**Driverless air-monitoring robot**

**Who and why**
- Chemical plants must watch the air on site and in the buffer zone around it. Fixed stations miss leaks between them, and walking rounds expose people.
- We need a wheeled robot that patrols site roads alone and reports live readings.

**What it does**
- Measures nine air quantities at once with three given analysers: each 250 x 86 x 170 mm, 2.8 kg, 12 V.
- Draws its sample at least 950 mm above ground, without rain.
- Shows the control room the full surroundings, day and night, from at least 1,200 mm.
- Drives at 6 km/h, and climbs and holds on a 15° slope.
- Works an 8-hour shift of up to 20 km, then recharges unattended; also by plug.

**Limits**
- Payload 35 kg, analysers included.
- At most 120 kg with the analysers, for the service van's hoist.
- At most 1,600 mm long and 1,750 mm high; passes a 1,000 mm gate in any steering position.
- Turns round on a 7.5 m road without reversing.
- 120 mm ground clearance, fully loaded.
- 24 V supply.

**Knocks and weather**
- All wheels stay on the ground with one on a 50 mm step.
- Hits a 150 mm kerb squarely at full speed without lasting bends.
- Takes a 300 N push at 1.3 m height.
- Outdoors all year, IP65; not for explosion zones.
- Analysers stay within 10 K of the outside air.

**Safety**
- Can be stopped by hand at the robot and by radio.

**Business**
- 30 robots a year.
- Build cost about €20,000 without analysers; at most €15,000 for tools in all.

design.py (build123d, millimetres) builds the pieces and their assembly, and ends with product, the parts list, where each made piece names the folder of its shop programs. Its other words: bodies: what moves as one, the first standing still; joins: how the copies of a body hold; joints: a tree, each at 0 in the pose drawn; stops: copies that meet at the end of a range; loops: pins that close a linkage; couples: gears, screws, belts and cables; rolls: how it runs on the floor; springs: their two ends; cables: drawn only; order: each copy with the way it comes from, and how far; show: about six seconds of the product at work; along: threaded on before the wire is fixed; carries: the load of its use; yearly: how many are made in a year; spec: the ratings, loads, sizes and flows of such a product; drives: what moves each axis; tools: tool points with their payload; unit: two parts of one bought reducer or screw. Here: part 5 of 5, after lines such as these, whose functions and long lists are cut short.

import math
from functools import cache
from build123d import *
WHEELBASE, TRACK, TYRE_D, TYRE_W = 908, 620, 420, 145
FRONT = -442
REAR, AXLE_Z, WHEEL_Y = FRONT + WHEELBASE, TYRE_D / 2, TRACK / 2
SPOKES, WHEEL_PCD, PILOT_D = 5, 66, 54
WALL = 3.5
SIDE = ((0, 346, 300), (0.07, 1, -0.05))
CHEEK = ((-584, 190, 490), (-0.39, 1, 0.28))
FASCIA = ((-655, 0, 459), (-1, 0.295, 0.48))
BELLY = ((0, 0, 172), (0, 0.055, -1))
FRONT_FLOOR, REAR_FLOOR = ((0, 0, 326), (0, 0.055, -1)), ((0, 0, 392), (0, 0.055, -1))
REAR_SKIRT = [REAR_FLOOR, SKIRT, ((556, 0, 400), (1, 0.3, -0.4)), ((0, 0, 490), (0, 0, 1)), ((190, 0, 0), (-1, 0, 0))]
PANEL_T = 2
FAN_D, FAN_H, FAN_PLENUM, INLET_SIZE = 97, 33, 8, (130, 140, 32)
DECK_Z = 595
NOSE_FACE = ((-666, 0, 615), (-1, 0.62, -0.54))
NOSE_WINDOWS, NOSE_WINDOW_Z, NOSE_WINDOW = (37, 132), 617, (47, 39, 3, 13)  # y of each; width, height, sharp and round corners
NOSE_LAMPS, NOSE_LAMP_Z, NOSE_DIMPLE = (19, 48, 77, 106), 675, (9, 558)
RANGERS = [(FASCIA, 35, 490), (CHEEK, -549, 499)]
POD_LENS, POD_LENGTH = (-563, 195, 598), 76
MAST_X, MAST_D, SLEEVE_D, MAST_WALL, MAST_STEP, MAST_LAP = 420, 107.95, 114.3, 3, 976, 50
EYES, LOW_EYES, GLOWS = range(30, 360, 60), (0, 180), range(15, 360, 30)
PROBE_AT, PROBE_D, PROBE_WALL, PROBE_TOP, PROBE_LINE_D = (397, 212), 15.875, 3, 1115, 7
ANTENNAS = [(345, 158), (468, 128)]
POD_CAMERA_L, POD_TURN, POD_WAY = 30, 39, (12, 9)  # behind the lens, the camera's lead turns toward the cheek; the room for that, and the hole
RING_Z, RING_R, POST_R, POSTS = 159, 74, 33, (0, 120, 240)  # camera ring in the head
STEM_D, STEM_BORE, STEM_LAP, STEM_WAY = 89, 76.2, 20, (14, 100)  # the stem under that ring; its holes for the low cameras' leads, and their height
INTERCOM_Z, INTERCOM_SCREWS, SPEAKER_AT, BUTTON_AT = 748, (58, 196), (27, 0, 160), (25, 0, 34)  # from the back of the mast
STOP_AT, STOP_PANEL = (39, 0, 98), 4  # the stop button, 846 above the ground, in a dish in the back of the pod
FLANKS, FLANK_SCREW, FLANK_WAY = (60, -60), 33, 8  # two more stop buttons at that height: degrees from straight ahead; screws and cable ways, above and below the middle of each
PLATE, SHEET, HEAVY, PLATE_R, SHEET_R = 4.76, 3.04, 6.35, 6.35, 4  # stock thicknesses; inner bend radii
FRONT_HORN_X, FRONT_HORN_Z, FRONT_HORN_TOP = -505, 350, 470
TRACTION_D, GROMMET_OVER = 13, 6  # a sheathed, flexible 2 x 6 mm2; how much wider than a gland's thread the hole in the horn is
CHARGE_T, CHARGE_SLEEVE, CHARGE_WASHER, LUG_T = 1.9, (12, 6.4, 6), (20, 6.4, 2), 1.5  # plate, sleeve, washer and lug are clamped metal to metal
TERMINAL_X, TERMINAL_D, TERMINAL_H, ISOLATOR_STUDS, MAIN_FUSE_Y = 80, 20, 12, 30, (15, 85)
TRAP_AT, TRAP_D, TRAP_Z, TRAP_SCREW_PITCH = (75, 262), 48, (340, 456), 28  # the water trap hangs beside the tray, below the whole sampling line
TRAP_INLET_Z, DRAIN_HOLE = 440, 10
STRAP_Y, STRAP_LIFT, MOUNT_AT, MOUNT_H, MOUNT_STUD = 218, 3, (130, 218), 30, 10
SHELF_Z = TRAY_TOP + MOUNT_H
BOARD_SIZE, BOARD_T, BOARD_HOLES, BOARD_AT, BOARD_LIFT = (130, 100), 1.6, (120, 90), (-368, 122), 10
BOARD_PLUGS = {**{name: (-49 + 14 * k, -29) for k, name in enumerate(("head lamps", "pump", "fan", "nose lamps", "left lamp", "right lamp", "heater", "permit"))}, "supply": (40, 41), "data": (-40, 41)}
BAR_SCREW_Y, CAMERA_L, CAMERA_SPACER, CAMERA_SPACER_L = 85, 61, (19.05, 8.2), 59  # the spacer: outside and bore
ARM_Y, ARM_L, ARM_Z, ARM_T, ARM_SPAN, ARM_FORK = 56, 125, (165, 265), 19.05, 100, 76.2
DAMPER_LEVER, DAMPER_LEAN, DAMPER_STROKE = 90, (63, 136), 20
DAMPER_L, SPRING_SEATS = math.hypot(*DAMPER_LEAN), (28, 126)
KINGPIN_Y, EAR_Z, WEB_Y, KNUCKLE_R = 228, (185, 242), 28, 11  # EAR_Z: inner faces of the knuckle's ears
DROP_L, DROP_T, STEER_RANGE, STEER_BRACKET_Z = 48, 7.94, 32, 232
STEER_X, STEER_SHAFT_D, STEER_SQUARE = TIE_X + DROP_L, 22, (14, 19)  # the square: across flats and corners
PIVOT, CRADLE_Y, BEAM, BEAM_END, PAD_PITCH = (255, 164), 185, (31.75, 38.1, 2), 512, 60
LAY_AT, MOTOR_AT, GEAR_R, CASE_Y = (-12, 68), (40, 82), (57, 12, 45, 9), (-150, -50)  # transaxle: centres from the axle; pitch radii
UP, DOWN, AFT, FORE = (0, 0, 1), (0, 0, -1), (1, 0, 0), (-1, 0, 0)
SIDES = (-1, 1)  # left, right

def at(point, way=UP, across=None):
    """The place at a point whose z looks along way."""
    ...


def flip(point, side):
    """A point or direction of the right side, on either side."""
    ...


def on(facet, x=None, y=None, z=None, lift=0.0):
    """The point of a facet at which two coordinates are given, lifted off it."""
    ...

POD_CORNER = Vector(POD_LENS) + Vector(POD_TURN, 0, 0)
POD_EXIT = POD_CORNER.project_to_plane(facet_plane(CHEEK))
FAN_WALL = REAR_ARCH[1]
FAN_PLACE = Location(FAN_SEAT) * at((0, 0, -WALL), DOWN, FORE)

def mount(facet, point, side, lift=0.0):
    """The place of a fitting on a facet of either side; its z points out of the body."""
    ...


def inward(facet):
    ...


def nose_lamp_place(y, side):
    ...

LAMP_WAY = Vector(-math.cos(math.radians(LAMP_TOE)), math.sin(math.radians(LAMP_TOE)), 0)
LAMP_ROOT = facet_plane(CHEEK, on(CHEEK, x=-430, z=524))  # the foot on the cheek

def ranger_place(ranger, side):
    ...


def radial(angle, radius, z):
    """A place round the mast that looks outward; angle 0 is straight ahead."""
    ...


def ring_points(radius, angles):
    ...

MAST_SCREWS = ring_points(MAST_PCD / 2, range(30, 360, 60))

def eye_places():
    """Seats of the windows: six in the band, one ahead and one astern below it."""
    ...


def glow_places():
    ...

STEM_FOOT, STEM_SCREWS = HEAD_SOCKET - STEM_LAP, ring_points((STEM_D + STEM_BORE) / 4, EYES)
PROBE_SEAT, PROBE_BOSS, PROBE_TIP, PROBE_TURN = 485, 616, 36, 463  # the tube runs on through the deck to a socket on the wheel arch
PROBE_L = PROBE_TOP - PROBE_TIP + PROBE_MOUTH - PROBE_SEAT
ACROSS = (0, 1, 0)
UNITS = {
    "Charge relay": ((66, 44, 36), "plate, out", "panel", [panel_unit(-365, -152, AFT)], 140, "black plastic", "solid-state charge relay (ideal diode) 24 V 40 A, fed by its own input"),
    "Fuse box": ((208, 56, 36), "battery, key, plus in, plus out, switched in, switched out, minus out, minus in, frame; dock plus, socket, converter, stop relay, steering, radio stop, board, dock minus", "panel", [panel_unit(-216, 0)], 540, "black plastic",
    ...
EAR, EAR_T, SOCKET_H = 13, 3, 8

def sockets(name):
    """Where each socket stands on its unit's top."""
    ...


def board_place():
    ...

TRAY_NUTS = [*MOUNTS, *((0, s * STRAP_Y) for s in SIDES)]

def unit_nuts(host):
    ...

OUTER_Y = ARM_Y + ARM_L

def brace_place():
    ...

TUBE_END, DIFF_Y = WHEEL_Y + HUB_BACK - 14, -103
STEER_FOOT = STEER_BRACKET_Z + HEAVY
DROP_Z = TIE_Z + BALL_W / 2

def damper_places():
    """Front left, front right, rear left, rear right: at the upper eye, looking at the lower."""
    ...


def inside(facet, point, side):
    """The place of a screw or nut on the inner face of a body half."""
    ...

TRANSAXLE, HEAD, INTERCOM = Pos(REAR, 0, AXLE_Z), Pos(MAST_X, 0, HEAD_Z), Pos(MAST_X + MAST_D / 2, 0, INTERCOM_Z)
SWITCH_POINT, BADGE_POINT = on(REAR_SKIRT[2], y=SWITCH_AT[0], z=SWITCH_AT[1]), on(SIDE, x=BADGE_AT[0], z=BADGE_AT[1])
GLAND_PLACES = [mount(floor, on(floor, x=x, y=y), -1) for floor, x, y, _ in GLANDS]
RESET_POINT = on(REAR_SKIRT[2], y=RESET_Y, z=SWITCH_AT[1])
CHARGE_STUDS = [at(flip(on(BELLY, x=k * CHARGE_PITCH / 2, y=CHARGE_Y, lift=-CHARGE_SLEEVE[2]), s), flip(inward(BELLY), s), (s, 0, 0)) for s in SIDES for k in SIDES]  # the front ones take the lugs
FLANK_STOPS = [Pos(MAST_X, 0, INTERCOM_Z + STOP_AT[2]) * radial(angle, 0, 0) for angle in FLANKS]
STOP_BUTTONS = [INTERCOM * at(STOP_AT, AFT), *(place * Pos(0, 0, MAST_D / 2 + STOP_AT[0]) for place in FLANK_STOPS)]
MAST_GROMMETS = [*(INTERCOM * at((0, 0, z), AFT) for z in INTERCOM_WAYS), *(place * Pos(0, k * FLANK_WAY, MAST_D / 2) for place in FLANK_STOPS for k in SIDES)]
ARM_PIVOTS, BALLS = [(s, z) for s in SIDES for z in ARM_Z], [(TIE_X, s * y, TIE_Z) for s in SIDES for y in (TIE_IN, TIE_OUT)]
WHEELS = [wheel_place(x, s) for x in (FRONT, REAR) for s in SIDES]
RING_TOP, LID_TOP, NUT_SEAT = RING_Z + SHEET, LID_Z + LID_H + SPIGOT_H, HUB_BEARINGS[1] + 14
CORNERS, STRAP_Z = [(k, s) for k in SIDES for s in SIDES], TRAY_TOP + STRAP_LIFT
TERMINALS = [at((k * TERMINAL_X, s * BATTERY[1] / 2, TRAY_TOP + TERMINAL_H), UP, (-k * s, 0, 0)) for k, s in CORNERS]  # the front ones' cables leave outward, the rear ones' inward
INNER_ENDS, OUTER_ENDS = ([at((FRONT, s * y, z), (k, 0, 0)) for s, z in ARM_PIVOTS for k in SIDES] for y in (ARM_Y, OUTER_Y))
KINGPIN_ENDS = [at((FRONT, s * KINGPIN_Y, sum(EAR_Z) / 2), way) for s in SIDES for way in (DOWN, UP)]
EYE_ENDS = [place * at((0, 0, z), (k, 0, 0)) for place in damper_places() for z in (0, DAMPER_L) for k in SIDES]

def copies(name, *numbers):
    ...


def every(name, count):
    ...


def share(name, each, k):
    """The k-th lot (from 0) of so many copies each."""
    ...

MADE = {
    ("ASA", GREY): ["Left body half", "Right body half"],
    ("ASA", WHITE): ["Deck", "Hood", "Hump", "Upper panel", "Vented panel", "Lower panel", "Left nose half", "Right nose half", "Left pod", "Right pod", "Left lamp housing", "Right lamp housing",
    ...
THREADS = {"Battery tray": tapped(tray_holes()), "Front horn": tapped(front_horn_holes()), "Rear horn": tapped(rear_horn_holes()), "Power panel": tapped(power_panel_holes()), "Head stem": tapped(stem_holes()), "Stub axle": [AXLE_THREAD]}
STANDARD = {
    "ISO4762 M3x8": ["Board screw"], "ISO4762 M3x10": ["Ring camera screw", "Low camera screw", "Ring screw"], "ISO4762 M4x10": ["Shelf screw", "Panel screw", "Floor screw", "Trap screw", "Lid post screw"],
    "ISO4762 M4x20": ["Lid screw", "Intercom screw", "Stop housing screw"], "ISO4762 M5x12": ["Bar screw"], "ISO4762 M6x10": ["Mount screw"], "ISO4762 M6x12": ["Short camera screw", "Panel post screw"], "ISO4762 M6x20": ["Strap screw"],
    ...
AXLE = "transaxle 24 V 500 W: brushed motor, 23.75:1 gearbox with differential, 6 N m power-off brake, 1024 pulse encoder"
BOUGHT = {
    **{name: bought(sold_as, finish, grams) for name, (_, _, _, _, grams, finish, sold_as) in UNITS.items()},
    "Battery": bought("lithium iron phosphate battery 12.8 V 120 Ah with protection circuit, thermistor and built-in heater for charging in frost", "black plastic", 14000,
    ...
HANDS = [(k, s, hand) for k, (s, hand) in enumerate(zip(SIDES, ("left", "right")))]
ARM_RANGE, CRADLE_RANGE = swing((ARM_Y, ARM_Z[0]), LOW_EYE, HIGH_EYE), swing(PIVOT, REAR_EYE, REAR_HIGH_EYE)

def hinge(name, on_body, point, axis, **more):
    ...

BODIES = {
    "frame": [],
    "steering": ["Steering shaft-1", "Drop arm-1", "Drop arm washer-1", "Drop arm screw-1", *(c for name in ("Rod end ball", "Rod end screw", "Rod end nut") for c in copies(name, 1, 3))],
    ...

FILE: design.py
# The suspension is passive: the weight moves it against the coil springs, up to the dampers' end stops.
JOINTS = [
    hinge("steering", "frame", (STEER_X, 0, DROP_Z), UP, range=[-STEER_RANGE, STEER_RANGE]),
    hinge("cradle", "frame", (PIVOT[0], 0, PIVOT[1]), (0, -1, 0), range=CRADLE_RANGE, holds_by="load"),
    hinge("differential", "cradle", (REAR, DIFF_Y, AXLE_Z), (0, -1, 0)),
    hinge("layshaft", "cradle", (REAR + LAY_AT[0], DIFF_Y, AXLE_Z + LAY_AT[1]), (0, -1, 0)),
    hinge("rotor", "cradle", (REAR + MOTOR_AT[0], 0, AXLE_Z + MOTOR_AT[1]), (0, -1, 0)),
]
LOOPS, SPRINGS, STOPS = [], [], []
for k, s, hand in HANDS:
    n, lower, upper, roll = k + 1, 2 * k + 1, 2 * k + 2, (s, 0, 0)
    wheel = lambda number: [f"Rim-{number}", f"Tyre-{number}", *share("Wheel screw", SPOKES, number - 1)]
    arm = lambda number: [*(f"{name}-{number}" for name in ("Wishbone", "Outer pivot", "Outer pivot nut")), *(c for name in ("Wishbone bush", "Outer sleeve", "Wishbone washer") for c in share(name, 2, number - 1))]
    BODIES |= {
        f"{hand} lower arm": [*arm(lower), f"Lower damper screw-{n}", f"Lower damper nut-{n}", *share("Damper sleeve", 2, 2 * k + 1), *share("Wishbone washer", 2, 4 + k)],
        f"{hand} upper arm": arm(upper),
        f"{hand} upright": [f"Upright-{n}", *share("Upright bush", 4, k), *share("Kingpin bush", 2, k)],
        f"{hand} knuckle": [f"{hand.title()} knuckle-1", *(f"{name}-{n}" for name in ("Kingpin", "Kingpin nut", "Stub axle", "Bearing spacer", "Axle washer", "Axle nut")), *share("Kingpin sleeve", 2, k), *share("Inner ring", 2, k),
                            *(f"{name}-{upper}" for name in ("Rod end ball", "Rod end screw", "Rod end nut"))],
        f"{hand} tie rod": [f"Tie rod-{n}", *share("Rod end", 2, k), *share("Tie rod nut", 2, k)],
        f"{hand} front wheel": [f"Front hub-{n}", *share("Outer ring", 2, k), *wheel(n)],
        f"{hand} rear wheel": [f"{hand.title()} half shaft-1", f"Key-{n}", f"Rear hub-{n}", f"Axle washer-{n + 2}", f"Axle nut-{n + 2}", *wheel(n + 2)],
    }
    JOINTS += [
        hinge(f"{hand} lower arm", "frame", (FRONT, s * ARM_Y, ARM_Z[0]), roll, range=ARM_RANGE, holds_by="load"),
        hinge(f"{hand} upper arm", "frame", (FRONT, s * ARM_Y, ARM_Z[1]), roll),
        hinge(f"{hand} upright", f"{hand} lower arm", (FRONT, s * OUTER_Y, ARM_Z[0]), roll),
        hinge(f"{hand} knuckle", f"{hand} upright", (FRONT, s * KINGPIN_Y, AXLE_Z), UP),
        {"name": f"{hand} tie rod", "type": "ball", "on": "steering", "moves": f"{hand} tie rod", "at": list(BALLS[lower - 1]), "axis": [0, s, 0]},
        hinge(f"{hand} front wheel", f"{hand} knuckle", (FRONT, s * WHEEL_Y, AXLE_Z), (0, -1, 0)),
        hinge(f"{hand} rear wheel", "cradle", (REAR, s * WHEEL_Y, AXLE_Z), (0, -1, 0)),
    ]
    LOOPS += [{"between": [f"{hand} upper arm", f"{hand} upright"], "at": [FRONT, s * OUTER_Y, ARM_Z[1]], "axis": list(AFT)},
              {"between": [f"{hand} tie rod", f"{hand} knuckle"], "type": "ball", "at": list(BALLS[upper - 1]), "axis": list(UP)}]
    for number, end, carrier in ((n, "front", f"{hand} lower arm"), (n + 2, "rear", "cradle")):
        name, line = f"{hand} {end} damper", Plane(damper_places()[number - 1])
        along = lambda z: list(line.from_local_coords((0, 0, z)))
        BODIES |= {name: [f"Damper body-{number}", *share("Damper bush", 2, 2 * number - 2)], f"{name} rod": [f"Damper rod-{number}", *share("Damper bush", 2, 2 * number - 1)]}
        JOINTS += [hinge(name, "frame", line.origin, line.x_dir),
                   {"name": f"{name} rod", "type": "slide", "on": name, "moves": f"{name} rod", "at": along(50), "axis": list(line.z_dir), "range": [-DAMPER_STROKE, DAMPER_STROKE]}]
        LOOPS.append({"between": [f"{name} rod", carrier], "at": along(DAMPER_L), "axis": list(line.x_dir)})
        SPRINGS.append({"copy": f"Damper spring-{number}", "from": [name, along(SPRING_SEATS[0])], "to": [f"{name} rod", along(SPRING_SEATS[1])]})
        STOPS += [{"joint": f"{name} rod", "at": way * DAMPER_STROKE, "between": [f"Damper rod-{number}", f"Damper body-{number}"]} for way in SIDES]


def joined(kind, host, *others):
    return [[other, host, kind] for other in others]


JOINS = [
    # TIG welds of the frame and the mast
    *joined("weld", "Battery tray-1", "Front bulkhead-1", "Rear bulkhead-1"), *joined("weld", "Front horn-1", "Front bulkhead-1", "Nose bulkhead-1"),
    *joined("weld", "Rear horn-1", "Rear bulkhead-1", "Deck plate-1"), *joined("weld", "Deck plate-1", "Rear bulkhead-1"), *joined("weld", "Mast flange-1", "Lower mast-1"),
    *(join for rib in every("Mast rib", 2) for join in joined("weld", rib, "Deck plate-1", "Rear horn-1")),
    *(join for k, end in enumerate(("Front", "Rear")) for join in (*joined("weld", f"{end} bulkhead-1", *share("Knee", 2, k), *share("Gusset", 2, k)), *joined("weld", f"{end} horn-1", *share("Knee", 2, k)))),
    *([knee, gusset, "weld"] for knee, gusset in zip(every("Knee", 4), every("Gusset", 4))),
    # MIG welds of the running gear
    *joined("weld", "Front roof-1", *every("Cross plate", 2), *share("Post", 4, 0)), *joined("weld", "Keel plate-1", *every("Cross plate", 2)), *joined("weld", "Cross plate-2", "Steering bracket-1"),
    *(join for web in every("Shear web", 2) for join in joined("weld", web, "Front roof-1", "Keel plate-1", *every("Cross plate", 2))),
    *joined("weld", "Steering bracket-1", *every("Steering stop", 2)), *(join for n in (1, 2) for join in joined("weld", f"Cross plate-{n}", *copies("Damper spacer", n, n + 2))),
    *joined("weld", "Front guard-1", *every("Guard stay", 2)), *joined("weld", "Rear roof-1", *every("Hanger", 4), *every("Roof rib", 2), *share("Post", 4, 1)),
    *(join for hanger in copies("Hanger", 2, 3) for join in joined("weld", hanger, *every("Roof rib", 2), "Hanger brace-1")),
    *joined("press", "Deck plate-1", *every("Clinch nut", len(MAST_SCREWS)), *share("Lock nut", 2, 1)), *joined("press", "Nose bulkhead-1", *share("Lock nut", 2, 0)),
    *joined("press", "Battery tray-1", *every("Tray nut", len(TRAY_NUTS))), *joined("press", "Analyser shelf-1", *every("Shelf nut", len(unit_nuts("shelf")))),
    *joined("press", "Power panel-1", *every("Panel nut", len(unit_nuts("panel")))), *joined("press", "Lower mast-1", "Mast pin-1"), *joined("press", "Upper mast-1", "Head pin-1"), *joined("press", "Probe tube-1", "Probe bush-1"),
    *joined("press", "Camera bar-1", *every("Camera pin", 12)[4:]), *(join for k in (0, 1) for join in joined("press", f"Camera spacer-{k + 1}", *share("Camera pin", 2, k))),
    *(join for n in (1, 2) for join in joined("press", f"Battery-{n}", *copies("Terminal boot", n, n + 2))), *joined("press", "Head O-ring-1", "Head band-1", "Head lid-1"),
    *joined("press", "Collar O-ring-1", "Mast collar-1", "Lower mast-1"), *joined("press", "Cap O-ring-1", "Head cap-1", "Head lid-1"),
    *(join for n in range(4) for join in joined("press", f"Wishbone-{n + 1}", *share("Wishbone bush", 2, n))),
    *(join for n in range(4) for k, part in enumerate(("body", "rod")) for join in joined("press", f"Damper {part}-{n + 1}", *share("Damper bush", 2, 2 * n + k))),
    *joined("glue", "Battery tray-1", *every("Side pad", 4), *every("Plate backer", 2)), *joined("glue", "Front bulkhead-1", *copies("End pad", 1, 3)), *joined("glue", "Rear bulkhead-1", *copies("End pad", 2, 4)),
    *joined("glue", "Rear horn-1", *every("Doubler", 2)), *joined("glue", "Front horn-1", *every("Front doubler", 2)), *joined("glue", "Battery strap-1", *every("Strap pad", 2)), *joined("glue", "Deck-1", "Deck seal-1"), *joined("glue", "Nose baffle-1", "Nose seal-1", *every("Corner seal", 2)),
    *(join for end in ("Front", "Rear") for join in joined("glue", f"{end} roof-1", *every(f"{end} post seal", 4))),
    # methacrylate adhesive on shells and mast, polyurethane sealant on windows, lamps and sensors
    *joined("glue", "Left body half-1", "Right body half-1", "Vented panel-1"), *joined("glue", "Right body half-1", "Upper panel-1", "Probe socket-1"), *joined("glue", "Vented panel-1", "Badge-1"),
    *joined("glue", "Hood-1", "Hump-1"), *joined("glue", "Probe foot-1", "Deck-1", "Probe tube-1"), *joined("glue", "Probe tube-1", "Probe cap-1"),
    *joined("glue", "Upper mast-1", "Lower mast-1", "Head stem-1"), *joined("glue", "Intercom pod-1", "Speaker-1", "Call button-1"),
    *joined("glue", "Head bowl-1", "Upper mast-1", "Head band-1", *every("Head window", len(eye_places()))[len(EYES):]),

    *joined("glue", "Head band-1", *every("Head window", len(EYES)), *every("Head lamp", len(GLOWS))),
]
for k, s, hand in HANDS:
    n, own_side = k + 1, hand.title()
    JOINS += [*joined("weld", f"Cradle beam-{n}", "Cradle tie-1", f"Pivot boss-{n}", f"Damper clevis-{n}", *share("Beam sleeve", 2, k)), *joined("weld", f"{own_side} knuckle-1", f"Stub axle-{n}"),
              *joined("press", f"Upright-{n}", *share("Upright bush", 4, k), *share("Kingpin bush", 2, k)), *joined("press", f"Pivot boss-{n}", *share("Cradle bush", 2, k)),
              *joined("press", f"Front hub-{n}", *share("Outer ring", 2, k)),
              *joined("glue", f"{own_side} body half-1", *(f"{own_side} {part} seal-1" for part in ("cheek", "step", "edge")), "Seam tape-1", f"Air outlet-{n}", f"Lower panel-{n}", *share("Ranger", 2, k)), *joined("glue", f"{own_side} nose half-1", "Nose baffle-1", *share("Nose window", 2, k), *share("Nose lamp", 4, k)),
              *joined("glue", f"{own_side} pod-1", f"Pod camera-{n}"), *joined("glue", f"{own_side} lamp housing-1", f"Work lamp-{n}")]


# ---------------------------------------------------------------- order of assembly
LEFT, RIGHT = (0, -1, 0), (0, 1, 0)


def put(names, way=None, travel=0, *then):
    """One step: it comes from that way; further moves (vectors) lead on to the outside."""
    step = {"put": [names] if isinstance(names, str) else list(names)}
    if way is None:
        return step
    way = Vector(way).normalized()
    return {**step, "path": [list(way * travel), *(list(move) for move in then)]} if then else {**step, "from": list(way), "travel": travel}


def fit(names, places, travel, *then):
    """One step for each copy, along the z of its place."""
    return [put(name, Plane(place).z_dir, travel, *then) for name, place in zip(names, places)]


def group(name, *steps):
    return {"group": name, "steps": list(steps)}


def carried(host):
    return [copy for name, (_, _, carrier, places, *_) in UNITS.items() if carrier == host for copy in every(name, len(places))]


def body_half_steps(k, s, hand):
    n, name, out, cheek, fascia = k + 1, hand.title(), flip(SIDE[1], s), flip(CHEEK[1], s), flip(FASCIA[1], s)
    screws, belly = share("Fitting screw", 6, k), flip(BELLY[1], s)
    steps = [put(f"{name} body half-1"), put([f"Lower panel-{n}"], out, 60), put("Upper panel-1" if k else "Vented panel-1", out, 60),
             put(f"{name} nose half-1", (-1, 0, 0.3), 200), put(screws[:2], -fascia, 30, (0, -s * 300, 0)),
             put(share("Nose window", 2, k), flip(NOSE_FACE[1], s), 160), put(share("Nose lamp", 4, k), FORE, 160),
             put(f"{name} pod-1", cheek, 260), put(f"Pod camera-{n}", FORE, 200), put(f"{name} lamp housing-1", cheek, 200), put(f"Work lamp-{n}", flip(LAMP_WAY, s), 300),
             put(screws[2:], -cheek, 30, (0, -s * 300, 0)), *fit(share("Ranger", 2, k), [ranger_place(r, s) for r in RANGERS], 220),
             put(f"Charging plate-{n}", belly, 40), put(share("Charging screw", 2, k), belly, 50),
             *(put(names, -belly, 30, (0, -s * 200, 0)) for names in (share("Charging sleeve", 2, k), share("Charging ring", 2, k), share("Charging washer", 2, k), f"Charging lug-{n}", share("Charging nut", 2, k))),
             put(f"Air outlet-{n}", flip(inward(FRONT_FLOOR), s), 10, (0, -s * 200, 0))]
    if s < 0:
        return [*steps, put("Badge-1", out, 80), put("Side screw-1", out, 80), put("Isolator-1", flip(inward(REAR_SKIRT[2]), s), 50, (0, 120, 0)), put("Switch nut-2", flip(REAR_SKIRT[2][1], s), 260),
                put("Reset button-1", flip(REAR_SKIRT[2][1], s), 260), put("Reset nut-1", flip(inward(REAR_SKIRT[2]), s), 90, (0, 200, 0)),
                put([*every("Gland", 2), "Motor gland-1"], flip(FRONT_FLOOR[1], s), 260), put([*every("Gland nut", 2), "Motor gland nut-1"], flip(inward(FRONT_FLOOR), s), 20, (0, 200, 0))]
    return [*steps, put("Probe socket-1", UP, 260), put("Charging socket-1", REAR_SKIRT[2][1], 260), put("Switch nut-1", inward(REAR_SKIRT[2]), 45, (0, -120, 0)),
            put("Drain grommet-1", belly, 40), put("Air inlet-1", FAN_WALL[1], 400), put("Filter fan-1", inward(FAN_WALL), 30, (0, -200, 0)), put(every("Fan screw", 4), inward(FAN_WALL), 70, (0, -200, 0))]


def sleeved(bush, sleeve, ends, first, count):
    """The bushes and then the sleeves of a piece that turns, each from its own side."""
    places = ends[first:first + count]
    return [step for name in (bush, sleeve) for step in fit(every(name, first + count)[first:], places, 110)]


def damper_group(number):
    return group(f"damper {number}", put([f"Damper {part}-{number}" for part in ("body", "rod", "spring")]), *sleeved("Damper bush", "Damper sleeve", EYE_ENDS, 4 * number - 4, 4))


def front_side_steps(k, s, hand):
    n, out = k + 1, (0, s, 0)
    rings, ends, washers = (share("Inner ring", 2, k), share("Outer ring", 2, k)), (2 * k + 1, 2 * k + 2), share("Wishbone washer", 4, k) + share("Wishbone washer", 2, 4 + k)
    steps = []
    for arm in ends:
        steps += [group(f"wishbone {arm}", put(f"Wishbone-{arm}"), *sleeved("Wishbone bush", "Inner sleeve", INNER_ENDS, 2 * arm - 2, 2)), put(f"@wishbone {arm}", out, 220),
                  put(share("Wishbone shim", 2, arm - 1), out, 220), put(f"Inner pivot-{arm}", AFT, 260), put(f"Inner pivot nut-{arm}", FORE, 50)]
    return [*steps, damper_group(n), put(f"@damper {n}", out, 260), put(share("Damper shim", 2, k), out, 260), put(washers[::2], FORE, 70), put(washers[1::2], AFT, 260),
            put(f"Upper damper screw-{n}", AFT, 260), put(f"Upper damper nut-{n}", FORE, 50), put(f"Lower damper screw-{n}", AFT, 260), put(f"Lower damper nut-{n}", FORE, 70),
            group(f"{hand} upright", put(f"Upright-{n}"), *sleeved("Upright bush", "Outer sleeve", OUTER_ENDS, 4 * k, 4), *sleeved("Kingpin bush", "Kingpin sleeve", KINGPIN_ENDS, 2 * k, 2)),
            put(f"@{hand} upright", out, 100), put(share("Outer pivot", 2, k), AFT, 260), put(share("Outer pivot nut", 2, k), FORE, 70),
            put(f"@{hand} knuckle", out, 100), put(f"Kingpin-{n}", UP, 200), put(f"Kingpin nut-{n}", DOWN, 60),
            group(f"{hand} hub", put(f"Front hub-{n}"), put([ring[0] for ring in rings], (0, -s, 0), 30), put(f"Bearing spacer-{n}", out, 70), put([ring[1] for ring in rings], out, 40)),
            put(f"@{hand} hub", out, 90), put(f"Axle washer-{n}", out, 30), put(f"Axle nut-{n}", out, 30),
            group(f"{hand} tie rod", put(f"Tie rod-{n}"), *(step for end, way in zip(ends, ((0, -s, 0), out)) for step in (put(f"Tie rod nut-{end}", way, 40), put([f"Rod end-{end}", f"Rod end ball-{end}"], way, 40))))]


def tie_rod_steps(k, s, hand):
    inner, outer = 2 * k + 1, 2 * k + 2
    return [put(f"@{hand} tie rod", AFT, 20, (0, s * 20, 0), (200, 0, 0)), put(f"Rod end nut-{inner}", (0, s, 0), 70, (200, 0, 0)), put(f"Rod end screw-{inner}", DOWN, 100),
            put(f"Rod end screw-{outer}", UP, 200), put(f"Rod end nut-{outer}", DOWN, 60)]


def rear_side_steps(k, s, hand):
    n, out, inner = k + 1, (0, s, 0), (0, -s, 0)
    return [put(share("Cradle shim", 2, k), FORE, 100), put(f"Cradle pivot-{n}", out, 220), put(f"Cradle pivot nut-{n}", inner, 30, (-100, 0, 0)),
            damper_group(n + 2), put(f"@damper {n + 2}", FORE, 260), put(share("Damper shim", 2, k + 2), FORE, 260),
            put(copies("Rear damper screw", n, n + 2), out, 220), *(put(f"Rear damper nut-{j}", inner, 22, (-20, 0, 0), (0, -s * 30, 0), away) for j, away in ((n, (-220, 0, 0)), (n + 2, (0, 0, -160)))),
            put(f"Key-{n}", Plane(WHEELS[k + 2]).x_dir, 12, (0, s * 80, 0)), put(f"Rear hub-{n}", out, 80), put(f"Axle washer-{n + 2}", out, 30), put(f"Axle nut-{n + 2}", out, 30)]


TRANSAXLE_PARTS = [c for name, part in BOUGHT.items() if part["bought"] == AXLE for c in every(name, {"Axle bearing": 2, "Carrier bearing": 2, "Shaft bearing": 4, "Shaft seal": 2}.get(name, 1))]
ORDER = [
    put("Battery tray-1"), put("Front bulkhead-1", FORE, 30), put("Rear bulkhead-1", AFT, 30), put("Front horn-1", FORE, 30), put("Rear horn-1", AFT, 30), put("Nose bulkhead-1", FORE, 80), put(every("Mast rib", 2), UP, 200), put("Deck plate-1", UP, 150),
    put(copies("Knee", 1, 3), LEFT, 90), put(copies("Knee", 2, 4), RIGHT, 90), put(copies("Gusset", 1, 3), LEFT, 90), put(copies("Gusset", 2, 4), RIGHT, 90),
    put([*every("Clinch nut", 6), *share("Lock nut", 2, 1)], DOWN, 70, (300, 0, 0)), put(share("Lock nut", 2, 0), DOWN, 20, (100, 0, 0)), put(every("Tray nut", 6), DOWN, 260), put(every("Plate backer", 2), DOWN, 40),
    put("Horn grommet-1", UP, 400), put(["Horn grommet-2", "Motor grommet-1"], UP, 40, (200, 0, 0)),
    put(every("Doubler", 2), UP, 20, (220, 0, 0)), put(every("Front doubler", 2), UP, 20, (80, 0, 0), (0, 0, 400)),
    put(["Video computer-1", "Driving computer-1"], UP, 400), put("Router-1", UP, 130, (60, 0, 0), (0, 0, 260)), put(every("Floor screw", 6), UP, 400),
    # The tub is finished on the bench, and comes off again by its twelve screws once the axles are down
    *(group(f"{hand} body", *body_half_steps(k, s, hand)) for k, s, hand in HANDS),
    group("tub", put("@left body"), put("@right body", RIGHT, 60), {"put": ["Seam tape-1"], "in_place": "poured"}), put("@tub", DOWN, 560),
    *(put(share(name, 6, k), (0, s, 0), 260) for k, s, _ in HANDS for name in ("Float ring", "Float sleeve", "Body screw")),
    group("camera bar", put("Camera bar-1"), put(every("Camera pin", 12)[4:], FORE, 20), put(every("Camera spacer", 2), FORE, 90), put(every("Camera pin", 4), FORE, 20), put(every("Stereo camera", 4), FORE, 90),
          put(every("Long camera screw", 2) + every("Short camera screw", 2), AFT, 90)),
    put("@camera bar", AFT, 200, (0, 0, 140)), put(every("Bar screw", 2), AFT, 80, (0, 0, 120)),

    group("guard", put("Front guard-1"), put(every("Guard stay", 2), AFT, 200)),
    *(group(f"{hand} knuckle", put(f"{hand.title()} knuckle-1"), put(f"Stub axle-{k + 1}", (0, s, 0), 30)) for k, s, hand in HANDS),
    *(group(f"cross plate {n}", put(f"Cross plate-{n}"), put(copies("Damper spacer", n, n + 2), way, 40)) for n, way in ((1, AFT), (2, FORE))),
    group("steering bracket", put("Steering bracket-1"), put(every("Steering stop", 2), DOWN, 30)),
    group("front axle", put("Front roof-1"), put("@cross plate 1", DOWN, 30), put("@cross plate 2", DOWN, 200), put(every("Shear web", 2), DOWN, 200), put("Keel plate-1", DOWN, 30), put("@steering bracket", AFT, 30), put(share("Post", 4, 0), UP, 30), put(every("Front post seal", 4), UP, 40),
          *(step for side in HANDS for step in front_side_steps(*side)),
          put(["Steering gearmotor-1", "Steering shaft-1"], UP, 160), put(every("Gearmotor screw", 3), DOWN, 120),
          put("Drop arm-1", DOWN, 20, (120, 0, 0)), put("Drop arm washer-1", DOWN, 90), put("Drop arm screw-1", DOWN, 90),
          *(step for side in HANDS for step in tie_rod_steps(*side)), put("@guard", DOWN, 260), put(every("Guard screw", 4), DOWN, 30)),
    put("@front axle", DOWN, 260), *(put(share(name, 4, 0), UP, 130, (80, 0, 0), (0, 0, 260)) for name in ("Post washer", "Post screw")),

    group("cradle", put("Cradle tie-1"), put("Cradle beam-1", LEFT, 30), put("Cradle beam-2", RIGHT, 30), put("Pivot boss-1", LEFT, 60), put("Pivot boss-2", RIGHT, 60), put(every("Damper clevis", 2), UP, 30), put(every("Beam sleeve", 4), DOWN, 60),
          *(put(copies(name, *numbers), way, 40, (-60, 0, 0)) for name in ("Cradle bush", "Cradle sleeve") for numbers, way in (((1, 4), RIGHT), ((2, 3), LEFT))), put(TRANSAXLE_PARTS, UP, 80), put(every("Transaxle screw", 4), DOWN, 70)),
    group("rear axle", put("Rear roof-1"), put(every("Hanger", 4), DOWN, 30), put(every("Roof rib", 2), DOWN, 260), put("Hanger brace-1", Plane(brace_place()).z_dir, 40, (0, 0, -260)), put(share("Post", 4, 1), UP, 30), put(every("Rear post seal", 4), UP, 40), put("@cradle", DOWN, 260), *(step for side in HANDS for step in rear_side_steps(*side))),
    put("@rear axle", DOWN, 300), put(share("Post washer", 4, 1), UP, 330), put(every("Rear post screw", 4), UP, 330),
    *(step for k, way in enumerate((LEFT, RIGHT) * 2) for step in (put([f"Rim-{k + 1}", f"Tyre-{k + 1}"], way, 200), put(share("Wheel screw", SPOKES, k), way, 80))),

    *(put(share("Side pad", 2, k), (0, -s, 0), 20, (0, 0, 400)) for k, s, _ in HANDS), put(copies("End pad", 1, 3), AFT, 20, (0, 0, 320)), put(copies("End pad", 2, 4), FORE, 20, (0, 0, 320)),
    put("Battery-1", UP, 520), put("Battery-2", UP, 520), put(["Main fuse-1", *every("Terminal lug", 3)], UP, 300), put(every("Terminal screw", 4), UP, 300), put(every("Terminal boot", 4), UP, 300),
    put("Water trap-1", UP, 420), put(every("Trap screw", 2), UP, 300), put(every("Strap washer", 2), UP, 300),
    group("strap", put("Battery strap-1"), put(every("Strap pad", 2), DOWN, 20)), put("@strap", UP, 300), put(every("Strap screw", 2), UP, 300), put(every("Shelf mount", 4), UP, 300),
    put(every("Panel post", 4), UP, 380),
    group("power panel", put("Power panel-1"), put(every("Panel nut", len(unit_nuts("panel"))), DOWN, 20), put(carried("panel"), UP, 70), put(every("Panel screw", len(unit_nuts("panel"))), UP, 80),
          put(every("Board post", 4), UP, 70), put("Power board-1", UP, 60), put(every("Board screw", 4), UP, 60)),
    put("@power panel", UP, 60, (20, 0, 0), (0, 0, 200)), put(every("Panel post screw", 4), UP, 260),

    group("baffle", put("Nose baffle-1"), put(every("Corner seal", 2), AFT, 30), put("Nose seal-1", UP, 70)), put("@baffle", UP, 100), *(put(f"{hand} {part} seal-1", UP, 300) for hand in ("Left", "Right") for part in ("cheek", "step", "edge")),
    group("deck", put("Deck-1"), put(every("Antenna", 4), UP, 30), put(every("Antenna nut", 4), DOWN, 180), put("Tail lid-1", UP, 80), put(every("Tail lid screw", 2), DOWN, 180),
          put("Deck seal-1", UP, 220), put("Probe foot-1", UP, 160), put("Probe tube-1", UP, 200), put("Probe bush-1", UP, 30), put("Probe cap-1", UP, 40)),
    put("@deck", UP, 320), put([*copies("Float ring", 13, 14), "Mast gasket-1"], UP, 560), put([*copies("Float sleeve", 13, 14), *every("Mast sleeve", 6)], UP, 560), put(every("Deck screw", 2), UP, 560),
    group("mast", put("Mast flange-1"), put("Lower mast-1", UP, 30)), put("@mast", UP, 560), put(every("Mast screw", 6), UP, 560),
    group("collar", put("Mast collar-1"), put("Collar O-ring-1", DOWN, 60)), put("@collar", UP, 560), put(every("Mast grommet", 3), AFT, 260), *fit(every("Mast grommet", 7)[3:], MAST_GROMMETS[3:], 260),
    group("intercom", put("Intercom pod-1"), put("Speaker-1", FORE, 90), put("Call button-1", AFT, 60), put("Stop button-1", AFT, 60), put("Switch nut-3", FORE, 90)), put("@intercom", AFT, 300), put(every("Intercom screw", 2), AFT, 260),
    *(group(f"{hand} stop", put(f"Stop housing-{k + 1}"), put(f"Stop button-{k + 2}", Plane(FLANK_STOPS[k]).z_dir, 60), put(f"Switch nut-{k + 4}", -Plane(FLANK_STOPS[k]).z_dir, 90)) for k, _, hand in HANDS),
    *fit(["@left stop", "@right stop"], FLANK_STOPS, 260), *(put(share("Stop housing screw", 2, k), Plane(place).z_dir, 260) for k, place in enumerate(FLANK_STOPS)),
    group("camera ring", put("Camera ring-1"), put(every("Ring camera", 6), UP, 30), put(every("Ring camera screw", 12), DOWN, 30), put(every("Lid post", 3), UP, 60), put(every("Lid post screw", 3), DOWN, 30),
          put(every("Low camera", 2), DOWN, 30), put(every("Low camera screw", 4), UP, 130)),
    group("lid", put("Head lid-1"), put("Cap O-ring-1", UP, 20), put("Head O-ring-1", DOWN, 20), put("Satellite antenna-1", UP, 30), put("Satellite antenna nut-1", DOWN, 60)),
    group("head", put("Upper mast-1"), put("Head stem-1", UP, 40), put("Stem grommet-1", FORE, 20), put("Stem grommet-2", AFT, 20), put("Head bowl-1", UP, 180), put("Head pin-1", AFT, 60), put("@camera ring", UP, 130), put(every("Ring screw", len(STEM_SCREWS)), UP, 130),
          put("Head band-1", UP, 180), *fit(every("Head window", 8), eye_places(), 60), *fit(every("Head lamp", 12), glow_places(), 60),
          put("@lid", UP, 60), put(every("Lid screw", 3), UP, 50), put("Head cap-1", UP, 40)),
    put("@head", UP, 160), put("Mast pin-1", AFT, 260),
    # The mast's loom is drawn forward into the empty bay; then the shelf goes in, and the loom is plugged in from above
    group("shelf", put("Analyser shelf-1"), put(every("Shelf nut", len(unit_nuts("shelf"))), DOWN, 40), put(carried("shelf"), UP, 40), put(every("Shelf screw", len(unit_nuts("shelf"))), UP, 200)),
    put("@shelf", UP, 1100), put(every("Mount screw", 4), UP, 1100),
    group("hood", put("Hood-1"), put("Hump-1", UP, 260)), put("@hood", UP, 1100), put(every("Hood lock", 4), UP, 980),
]


# ---------------------------------------------------------------- cables and air line
RED, DARK, SIGNAL, CLEAR, EARTH = "#b3241c rubber", "black rubber", "#6b7075 rubber", "white plastic", "#5a9a3a rubber"
FLEX_R = 75


def lead(d, finish, *corners, on_cradle=0):
    """A cable along straights, with a bend of 3.5 diameters or more at each corner; its last corners may ride on the cradle, and the first of those is one wide bend that flexes."""
    points = [Vector(p) for p in corners]
    bodies = ["frame"] * (len(points) - on_cradle) + ["cradle"] * on_cradle
    runs = [b - a for a, b in zip(points, points[1:])]
    needs = [0, *(math.tan(math.radians(a.get_angle(b)) / 2) for a, b in zip(runs, runs[1:])), 0]
    room = [run.length / max(a + b, 1e-6) for run, a, b in zip(runs, needs, needs[1:])]
    through = [(bodies[0], points[0], runs[0])]
    for k in range(1, len(runs)):
        reach = needs[k] * min(max(5 * d, 20) if bodies[k - 1] == bodies[k] else FLEX_R, 0.95 * room[k - 1], 0.95 * room[k])
        if reach > 1:
            through += [(bodies[k - 1], points[k] - runs[k - 1].normalized() * reach, runs[k - 1]), (bodies[k], points[k] + runs[k].normalized() * reach, runs[k])]
    through.append((bodies[-1], points[-1], runs[-1]))
    return {"d": d, "finish": finish, "through": [[body, [round(v, 1) for v in point], [round(v, 3) for v in way.normalized()]] for body, point, way in through]}


def leaving(place, straight, aside=(0, 0)):
    """The first two corners of a cable that leaves along the z of a place."""
    return [(place * Pos(*aside, z)).position for z in (0, straight)]


def socket(name, label, straight, copy=0):
    (_, _, height), _, _, places, *_ = UNITS[name]
    return leaving(places[copy] * Pos(*sockets(name)[label], height + SOCKET_H), straight)


def into(*args):
    return socket(*args)[::-1]


def board_plug(name, straight):
    return leaving(board_place() * Pos(*BOARD_PLUGS[name], BOARD_T), straight)


def terminal(k, straight):
    """From the main fuse's stud, or from the barrel of a lug."""
    return leaving(TERMINALS[k] * at((0, 24, 4.6) if k else (0, MAIN_FUSE_Y[1], 0), ACROSS), straight)


def isolator_stud(k, straight):
    return leaving(mount(REAR_SKIRT[2], SWITCH_POINT, -1) * at((0, k * ISOLATOR_STUDS / 2, -WALL - 50), DOWN), straight)


def charging_lug(side, straight):
    return leaving(CHARGE_STUDS[side + 1] * at((0, 24, CHARGE_WASHER[2] + 3.6), ACROSS), straight)


def trap_socket(k, straight):
    return leaving(Pos(TRAP_AT[0] + k * 11, TRAP_AT[1], TRAP_Z[1] + SOCKET_H), straight)


def through_hull(facet, point, side, outside, straight, aside=0):
    """From so far outside the hull's inner face, in through a hole."""
    return leaving(inside(facet, point, side) * Pos(0, 0, -outside), straight, (aside, 0))


def pod_lead(side, straight):
    """From the camera's back, round the corner in the pod, and in through the cheek."""
    return [flip(p, side) for p in (Vector(POD_LENS) + Vector(POD_CAMERA_L, 0, 0), POD_CORNER, POD_EXIT + inward(CHEEK) * straight)]


def ranger_back(k, side, straight):
    return leaving(ranger_place(RANGERS[k], side) * at((0, 0, -22), DOWN), straight)


def stereo_lead(k, side, straight):
    """The inner cameras' leads run aft under their spacers; the outer ones' drop."""
    place = at((-525, side * NOSE_WINDOWS[1], NOSE_WINDOW_Z - 9.5), DOWN) if k else at((FRONT_HORN_X - CAMERA_SPACER_L - 4, side * NOSE_WINDOWS[0], NOSE_WINDOW_Z - 10.8), AFT)
    return leaving(place, straight)


def antenna_lead(k, side, straight):
    return leaving(at((*tuple(flip(ANTENNAS[k], side))[:2], DECK_Z - 14), DOWN), straight)


def gland_way(k, top, drop, dx=0):
    """Down through the frame's floor and a gland."""
    return [(Pos(dx, 0, 0) * GLAND_PLACES[k] * Pos(0, 0, z)).position for z in (-top, drop)]


def motor_plug(y, reach, straight):
    """Into a socket on the front of the motor, the brake or the encoder."""
    return leaving(TRANSAXLE * at((MOTOR_AT[0] - reach, y, MOTOR_AT[1]), FORE), straight)[::-1]


def down_mast(start, x, y, below):
    """From a point in the head or the intercom, across to its own place in the loom and down to so far under the deck."""
    return [start, (MAST_X + x, y, start.Z), (MAST_X + x, y, DECK_Z - below)]


def ring_camera_lead(k, below):
    return down_mast((HEAD * radial(EYES[k], 47, RING_TOP + 19)).position, *ring_points(LOOM_R, EYES)[k], below)


def low_camera_lead(k, below):
    """From under the camera, and in through the stem's wall."""
    start, corner = ((HEAD * radial(LOW_EYES[k], 58, z)).position for z in (RING_Z - 38, STEM_WAY[1]))
    return [start, *down_mast(corner, *ring_points(LOOM_R, LOW_EYES)[k], below)]


def intercom_lead(point, depth, x, y, below):
    return down_mast((INTERCOM * Pos(point) * Pos(-depth, 0, 0)).position, x, y, below)


def flank_lead(k, way):
    """From the back of a flank's stop button in through the mast's wall, by its upper or its lower way."""
    return leaving(FLANK_STOPS[k] * at((0, way * FLANK_WAY, MAST_D / 2 + STOP_AT[0] - 28), DOWN), 32)


LOOM_R = 9
NOSE_LAMP_BACKS = [nose_lamp_place(y, s).position + Vector(11, 0, 0) for s in SIDES for y in NOSE_LAMPS[::s]]
HEAD_LAMP_BACKS = [HEAD * place * Pos(0, 0, -11) * Rot(180, 0, 0) for place in glow_places()]
PAIR = Vector(0, 0, 1.3)  # two leads in one bore

# Rails. Each lead has a keyed socket or a stud to itself, and its fuse at the end that feeds it. The leads are tied to the frame and to each other.
#  24 V, 100 A, on 16 mm2: two 12.8 V batteries in series > main fuse, on the plus terminal > battery bar of the fuse box > isolator > plus bar. The frame is bonded to the minus bar by 16 mm2.
#  Charging, onto the battery bar: left plate > charge relay > dock stud, 50 A; right plate > minus bar; charging socket > inlet, 20 A. So with the key off the robot is dead, and still charges.
#  24 V drives: plus bar > contactor > switched bar > drive controller (90 A; motor 27 A rated, 64 A peak, on 2 x 6 mm2; brake 0.8 A; encoder 5 V)
#                                                   > fuse 15 A > steering driver (motor 4 A rated, 8 A peak, and its encoder, in one cable). Both take orders by CAN from the driving computer.
#  24 V, fused at the plus bar: converter 15 A, power board 7.5 A, stop relay 3 A, radio stop 3 A.
#  24 V switched, by the power board (RS-485 from the driving computer), load and fuse: each work lamp 0.4 and 1 A, head lamps 0.25 and 0.5 A, nose lamps 0.17 and 0.5 A, pump 0.3 and 1 A,
#        fan 0.63 and 1.5 A, heater with trap and sampling line 2.7 and 4 A, permit 0.02 and 0.25 A. Plugs are alike only where load and fuse are; the permit's fits no other socket.
#  12 V, 20 A: converter > branch box > video computer 3.3 A (8 head cameras, speaker, call button), driving computer 2.5 A (4 stereo and 2 pod cameras, 4 rangers, satellite antenna),
#              router 0.7 A (4 antennas; Ethernet to both computers and each analyser), 3 analysers of 1.3 A.
#  Stop: the contacts of the three buttons, in series on two channels, and both of the radio stop go to the stop relay, which tests each pair of channels for shorts. It drops the contactor, whose mirror contact it checks,
#        takes the enable from both drivers and lets the brake fall; the computers stay on, and read its status. After either stop it closes only on the reset button under the tail.
#        It is also open while a plug is in the charging socket, and without the board's permit: a train of pulses, switched on the plus side and read back, that ends when the orders cease.
#        A lead that is cut, or shorted to plus or to the frame, carries no pulses.
CABLES = [
    # batteries, isolator, contactor and bond
    lead(8, DARK, terminal(2, 1)[0], terminal(3, 1)[0]),
    lead(8, RED, *terminal(0, 44), (-174, -180, 464), (-189, -150, 615), *into("Fuse box", "battery", 35)),
    lead(8, RED, *socket("Fuse box", "key", 19), (-188, -95, 580), (-158, -134, 585), (55, -155, 552), (256, -89, 467), *isolator_stud(-1, 13)[::-1]),
    lead(8, RED, *isolator_stud(1, 35), (62, -149, 572), (-193, -127, 610), *into("Fuse box", "plus in", 18)),
    lead(8, DARK, *terminal(1, 25), (-167, 153, 450), *into("Fuse box", "minus in", 201)),
    lead(8, RED, *socket("Fuse box", "plus out", 32), *into("Contactor", "in", 38)),
    lead(8, RED, *socket("Contactor", "out", 35), *into("Fuse box", "switched in", 39)),
    lead(8, RED, *socket("Fuse box", "switched out", 30), (-254, -5, 580), *into("Drive controller", "plus", 32)),
    lead(8, DARK, *socket("Fuse box", "minus out", 30), *into("Drive controller", "minus", 32)),
    lead(8, EARTH, *socket("Fuse box", "frame", 40), (-196, 177, 564), (-57, 245, 477), *leaving(at((-5, STRAP_Y, STRAP_Z + PLATE + 4.5), FORE), 12)[::-1]),
    # fused outlets
    lead(6, DARK, *socket("Fuse box", "steering", 12), (-195, 0, 592), *into("Steering driver", "supply", 73)),
    lead(6, DARK, *socket("Fuse box", "converter", 38), (-226, -96, 575), (-88, -163, 554), *into("Converter", "in", 22)),
    lead(5, DARK, *socket("Fuse box", "board", 22), *board_plug("supply", 42)[::-1]),
    lead(4, DARK, *socket("Fuse box", "stop relay", 44), *into("Stop relay", "supply", 22)),
    lead(4, DARK, *socket("Fuse box", "radio stop", 18), *into("Radio stop", "supply", 18)),
    # charging
    lead(6, RED, *charging_lug(-1, 84), (-172, -227, 320), *into("Charge relay", "plate", 70)),
    lead(6, RED, *socket("Charge relay", "out", 24), *into("Fuse box", "dock plus", 33)),
    lead(6, DARK, *charging_lug(1, 87), (-188, 221, 458), *into("Fuse box", "dock minus", 57)),
    lead(7, DARK, *through_hull(REAR_SKIRT[2], SWITCH_POINT, 1, WALL - 28, 209, -3), (94, -143, 508), (-127, -209, 602), (-189, -56, 591), *into("Fuse box", "socket", 28)),
    # motors, brake and encoders; the last two rear leads share a gland with a two-hole insert
    lead(TRACTION_D, DARK, *socket("Drive controller", "motor", 60), (-122, -154, 569), (191, -174, 546), *gland_way(2, 60, 124), *motor_plug(98, 58, 40), on_cradle=3),
    lead(4, DARK, *socket("Stop relay", "brake out", 23), (-366, -119, 562), (-86, -214, 585), (119, -223, 520), *gland_way(1, 61, 115, -2.4), (419, 41, 316), *motor_plug(130, 52, 35), on_cradle=4),
    lead(4.5, SIGNAL, *socket("Drive controller", "encoder", 20), (232, -208, 508), *gland_way(1, 66, 147, 2.4), (424, 104, 313), *motor_plug(159, 32, 12), on_cradle=4),
    lead(7, DARK, *socket("Steering driver", "motor", 28), (-508, -46, 552), *gland_way(0, 57, 48), (STEER_X - 27, -62, STEER_FOOT + 31), (STEER_X - 27, -34, STEER_FOOT + 31)),
    # stop circuit
    lead(5, RED, *socket("Mast connector", "stop out", 12), (-144, 172, 587), *into("Stop relay", "button", 19)),
    lead(5, RED, *socket("Radio stop", "contacts", 60), *into("Stop relay", "radio", 30)),
    lead(3, SIGNAL, *through_hull(REAR_SKIRT[2], RESET_POINT, -1, WALL - 16, 12), (139, -169, 585), (-85, -134, 639), (-168, -126, 656), *into("Stop relay", "reset", 19)),
    lead(3, SIGNAL, *through_hull(REAR_SKIRT[2], SWITCH_POINT, 1, WALL - 28, 12, 5), (111, 132, 524), (-119, 153, 581), *into("Stop relay", "inhibit", 34)),
    lead(3, SIGNAL, *socket("Stop relay", "status", 64), (-469, 62, 504), *into("Driving computer", "status", 12)),
    lead(4, DARK, *socket("Stop relay", "contactor", 26), *into("Contactor", "coil", 15)),
    lead(3, SIGNAL, *socket("Stop relay", "drive enable", 15), *into("Drive controller", "enable", 16)),
    lead(3, SIGNAL, *socket("Stop relay", "steering enable", 12), (-345, 31, 559), *into("Steering driver", "enable", 12)),
    lead(4, DARK, *socket("Drive controller", "brake", 18), *into("Stop relay", "brake in", 18)),
    lead(3, SIGNAL, *board_plug("permit", 40), *into("Stop relay", "permit", 19)),
    # control
    lead(4, SIGNAL, *socket("Driving computer", "CAN", 12), (-480, 97, 503), *into("Drive controller", "CAN in", 29)),
    lead(4, SIGNAL, *socket("Drive controller", "CAN out", 13), (-351, 8, 569), *into("Steering driver", "CAN", 13)),
    lead(4, SIGNAL, *socket("Driving computer", "RS-485", 48), (-263, 208, 498), *board_plug("data", 39)[::-1]),
    lead(4, DARK, *board_plug("pump", 33), *into("Sample pump", "supply", 16)),
    lead(5, DARK, *board_plug("heater", 33), (-229, -184, 640), *into("Bay heater", "supply", 12)),
    lead(4, DARK, *socket("Bay heater", "trap", 12), (-54, -165, 568), (32, -137, 632), (32, 140, 548), *trap_socket(1, 13)[::-1]),
    lead(3, DARK, *board_plug("fan", 33), (-126, 235, 453), (-53, 238, 424), (157, 218, 369), (242, 147, 331), *leaving(FAN_PLACE * Rot(0, 0, 60) * at((0, FAN_D / 2, FAN_PLENUM + FAN_H / 2), ACROSS), 14)[::-1]),
    # 12 V and network
    lead(7, DARK, *socket("Converter", "out", 20), (-65, -178, 579), *into("Branch box", "in", 24)),
    lead(5, DARK, *socket("Branch box", "video", 66), (-309, -193, 500), *into("Video computer", "supply", 14)),
    lead(5, DARK, *socket("Branch box", "driving", 41), (-167, -31, 533), (-184, 60, 482), *into("Driving computer", "supply", 12)),
    lead(4, DARK, *socket("Branch box", "router", 29), (-461, -96, 520), *into("Router", "supply", 12)),
    lead(4, DARK, *socket("Branch box", "analyser 1", 123), *into("Gas analyser", "supply", 18)),
    lead(4, DARK, *socket("Branch box", "analyser 2", 122), *into("Gas analyser", "supply", 20, 1)),
    lead(4, DARK, *socket("Branch box", "analyser 3", 91), *into("Gas analyser", "supply", 51, 2)),
    lead(5, SIGNAL, *socket("Gas analyser", "LAN", 30), (-467, -88, 517), *into("Router", "analyser 1", 16)),
    lead(5, SIGNAL, *socket("Gas analyser", "LAN", 22, 1), (-163, -18, 656), (-159, 21, 502), *into("Router", "analyser 2", 26)),
    lead(5, SIGNAL, *socket("Gas analyser", "LAN", 25, 2), (-374, 17, 629), (-481, 20, 525), *into("Router", "analyser 3", 13)),
    lead(5, SIGNAL, *socket("Video computer", "LAN", 24), *into("Router", "video", 21)),
    lead(5, SIGNAL, *socket("Driving computer", "LAN", 24), *into("Router", "driving", 23)),
    # nose
    lead(2.5, SIGNAL, *stereo_lead(0, -1, 38), (-474, 1, 508), *into("Driving computer", "stereo 1", 21)),
    lead(2.5, SIGNAL, *stereo_lead(0, 1, 36), (-466, -4, 503), *into("Driving computer", "stereo 2", 14)),
    lead(2.5, SIGNAL, *stereo_lead(1, -1, 14), (-493, -56, 515), *into("Driving computer", "stereo 3", 21)),
    lead(2.5, SIGNAL, *stereo_lead(1, 1, 12), (-507, 84, 517), *into("Driving computer", "stereo 4", 12)),
    lead(3, SIGNAL, *pod_lead(-1, 18), (-476, -128, 482), *into("Driving computer", "pod 1", 19)),
    lead(3, SIGNAL, *pod_lead(1, 12), (-458, 130, 497), *into("Driving computer", "pod 2", 12)),
    lead(3, SIGNAL, *ranger_back(0, -1, 21), *into("Driving computer", "ranger 1", 42)),
    lead(3, SIGNAL, *ranger_back(0, 1, 18), (-478, -12, 470), *into("Driving computer", "ranger 2", 33)),
    lead(3, SIGNAL, *ranger_back(1, -1, 12), *into("Driving computer", "ranger 3", 21)),
    lead(3, SIGNAL, *ranger_back(1, 1, 12), (-446, 134, 475), *into("Driving computer", "ranger 4", 12)),
    lead(4, DARK, *through_hull(CHEEK, LAMP_ROOT.origin, -1, 36 + WALL, 82), (-402, -5, 599), *board_plug("left lamp", 41)[::-1]),
    lead(4, DARK, *through_hull(CHEEK, LAMP_ROOT.origin, 1, 36 + WALL, 59), *board_plug("right lamp", 38)[::-1]),
    *(lead(2.4, DARK, a + PAIR, (-535, a.Y, a.Z + PAIR.Z), (-535, b.Y, b.Z - PAIR.Z), b - PAIR) for a, b in zip(NOSE_LAMP_BACKS, NOSE_LAMP_BACKS[1:])),
    lead(2.4, DARK, *leaving(at(NOSE_LAMP_BACKS[-1] + PAIR, AFT), 82), (-515, 151, 667), *board_plug("nose lamps", 33)[::-1]),
    # head, mast and deck; the mast's loom is unplugged on the shelf, under the open hood
    lead(3, SIGNAL, *ring_camera_lead(0, 73), (193, 174, 538), *into("Mast connector", "camera 1", 12)),
    lead(3, SIGNAL, *ring_camera_lead(1, 79), (194, 217, 536), *into("Mast connector", "camera 2", 12)),
    lead(3, SIGNAL, *ring_camera_lead(2, 93), (202, 190, 503), *into("Mast connector", "camera 3", 14)),
    lead(3, SIGNAL, *ring_camera_lead(3, 99), (214, 197, 513), *into("Mast connector", "camera 4", 12)),
    lead(3, SIGNAL, *ring_camera_lead(4, 70), (173, 185, 526), *into("Mast connector", "camera 5", 12)),
    lead(3, SIGNAL, *ring_camera_lead(5, 66), (187, 175, 519), *into("Mast connector", "camera 6", 12)),
    lead(3, SIGNAL, *low_camera_lead(0, 68), (207, 172, 512), *into("Mast connector", "camera 7", 19)),
    lead(3, SIGNAL, *low_camera_lead(1, 114), (205, 192, 522), *into("Mast connector", "camera 8", 14)),
    lead(3, DARK, (MAST_X, 0, LID_TOP - 22), (MAST_X, 0, DECK_Z - 90), (205, 192, 534), *into("Mast connector", "satellite", 26)),
    *(lead(2.4, DARK, *leaving(a, 14, (2, 0)), *leaving(b, 14, (-2, 0))[::-1]) for a, b in zip(HEAD_LAMP_BACKS, HEAD_LAMP_BACKS[1:])),
    lead(2.4, DARK, *down_mast(leaving(HEAD_LAMP_BACKS[-1], 1, (2, 0))[0], -17, 5, 67), (200, 174, 539), *into("Mast connector", "lamps", 25)),
    lead(3, SIGNAL, *intercom_lead(SPEAKER_AT, 17, 17, 0, 109), (231, 189, 546), *into("Mast connector", "speaker", 12)),
    # the stop buttons in series: back, left flank, right flank, and down the mast
    lead(4, RED, *leaving(STOP_BUTTONS[0] * at((0, 0, -28), DOWN), 30), *flank_lead(0, -1)[::-1]),
    lead(4, RED, *flank_lead(0, 1), (MAST_X - 35, 0, INTERCOM_Z + STOP_AT[2] + FLANK_WAY), *flank_lead(1, 1)[::-1]),
    lead(4, RED, *flank_lead(1, -1), (MAST_X + 23, 20, 780), (MAST_X + 23, 0, 720), (MAST_X + 23, 0, DECK_Z - 66), (183, 173, 530), *into("Mast connector", "stop", 25)),
    lead(3, SIGNAL, *intercom_lead(BUTTON_AT, 16, 29, 0, 69), (179, 198, 538), *into("Mast connector", "button", 38)),
    lead(8, SIGNAL, *socket("Mast connector", "video", 32), (-169, 135, 531), (-169, 58, 485), *into("Video computer", "head cameras", 32)),
    lead(5, SIGNAL, *socket("Mast connector", "intercom", 24), (-91, 145, 526), (-206, 147, 488), (-235, -56, 452), *into("Video computer", "intercom", 17)),
    lead(3, DARK, *socket("Mast connector", "satellite out", 12), (-123, 230, 523), *into("Driving computer", "satellite", 47)),
    lead(3, DARK, *socket("Mast connector", "lamps out", 12), (-96, 159, 557), *board_plug("head lamps", 33)[::-1]),
    lead(3, DARK, *antenna_lead(0, -1, 26), (192, -152, 589), (-244, -142, 481), *into("Router", "antenna 1", 17)),
    lead(3, DARK, *antenna_lead(1, -1, 85), (-87, -231, 526), *into("Router", "antenna 2", 16)),
    lead(3, DARK, *antenna_lead(0, 1, 12), (189, 173, 548), (-287, 145, 482), *into("Router", "antenna 3", 15)),
    lead(3, DARK, *antenna_lead(1, 1, 28), (-140, 244, 530), *into("Router", "antenna 4", 37)),
    # air line, PTFE 6 x 4: sampling tube > water trap > pump > three analysers > exhaust behind the badge. Up to the trap it is heated and falls all the way; the trap drains through the belly
    lead(PROBE_LINE_D, CLEAR, (*PROBE_AT, PROBE_SEAT + PROBE_L), (*PROBE_AT, PROBE_TURN), (367, PROBE_AT[1], PROBE_TURN - 0.3), (280, 232, PROBE_TURN - 2), *leaving(at((TRAP_AT[0] + TRAP_D / 2 + SOCKET_H, TRAP_AT[1], TRAP_INLET_Z), AFT), 50)[::-1]),
    lead(6, CLEAR, *leaving(at((*TRAP_AT, TRAP_Z[0] - 10), DOWN), 60), *through_hull(BELLY, on(BELLY, *TRAP_AT), 1, 10, 50)[::-1]),
    lead(6, CLEAR, *trap_socket(-1, 24), *into("Sample pump", "in", 47)),
    lead(6, CLEAR, *socket("Sample pump", "out", 13), *into("Gas analyser", "air in", 98)),
    lead(6, CLEAR, *socket("Gas analyser", "air out", 24), *into("Gas analyser", "air in", 24, 1)),
    lead(6, CLEAR, *socket("Gas analyser", "air out", 24, 1), *into("Gas analyser", "air in", 24, 2)),
    lead(6, CLEAR, *socket("Gas analyser", "air out", 76, 2), *through_hull(SIDE, BADGE_POINT, -1, WALL + PANEL_T + 10, 40)[::-1]),
]

product = {
    "name": "Air-monitoring robot",
    "yearly": 30,
    "pieces": {
        **{name: {"folder": name.lower().replace(" ", "_"), "material": material, "finish": finish, **({"threads": THREADS[name]} if name in THREADS else {})} for (material, finish), names in MADE.items() for name in names},
        **{name: {"bought": size, **({"finish": "zinc steel"} if name == "Wheel screw" else {})} for size, names in STANDARD.items() for name in names},
        **BOUGHT,
    },
    "bodies": BODIES,
    "joins": JOINS,
    "joints": JOINTS,
    "loops": LOOPS,
    "stops": STOPS,
    "springs": SPRINGS,
    "couples": [
        *({"follows": f"{hand} rear wheel", "drive": "differential", "ratio": 1, "between": [f"{hand.title()} half shaft-1", "Differential-1"], "unit": True} for _, _, hand in HANDS),
        {"follows": "layshaft", "drive": "differential", "ratio": -GEAR_R[0] / GEAR_R[1], "between": ["Layshaft-1", "Differential-1"], "unit": True},
        {"follows": "rotor", "drive": "layshaft", "ratio": -GEAR_R[2] / GEAR_R[3], "between": ["Motor rotor-1", "Layshaft-1"], "unit": True},
    ],
    "drives": [
        {"joint": "steering", "by": ["Steering gearmotor-1", "Steering shaft-1"], "rated": 25, "peak": 50, "speed": 60},
        # 500 W at 1,800 rpm is 2.65 N m; through 23.75:1 at 87% the axle gets 55 N m at 76 rpm, which is 6 km/h.
        # A slope of 15 degrees asks 91 N m with the full payload, which the motor gives for a short time; the brake holds 142 N m.
        {"joint": "differential", "by": ["Drive motor-1", "Motor rotor-1"], "rated": 55, "peak": 130, "speed": 455, "brake": True},
    ],
    "rolls": {"along": list(FORE), "wheels": [[f"{hand} {end} wheel", f"Tyre-{2 * e + k + 1}"] for e, end in enumerate(("front", "rear")) for k, _, hand in HANDS], "driven_by": "left rear wheel"},
    "tools": [{"on": "Analyser shelf-1", "at": [0, 0, SHELF_Z + SHEET], "payload_kg": 35}],
    "carries": [{"on": ["Analyser shelf-1"], "newtons": 350}],
    "cables": CABLES,
    "order": ORDER,
    "show": [{"move": {"differential": 200}, "seconds": 1.6}, {"move": {"steering": 30}, "seconds": 0.7}, {"move": {"steering": -30}, "seconds": 1.1}, {"move": {"steering": 0}, "seconds": 0.6},
             {"move": {"left lower arm": 10, "right lower arm": 10, "cradle": 5}, "seconds": 0.5}, {"move": {"left lower arm": 0, "right lower arm": 0, "cradle": 0}, "seconds": 0.5}, {"move": {"differential": 360}, "seconds": 1.2}],
    "spec": {"size": [None, TRACK + TYRE_W, 1550], "grams": 120000, "volts": 24, "ip": 65, "hot": {"Bay heater-1": 50}},
}
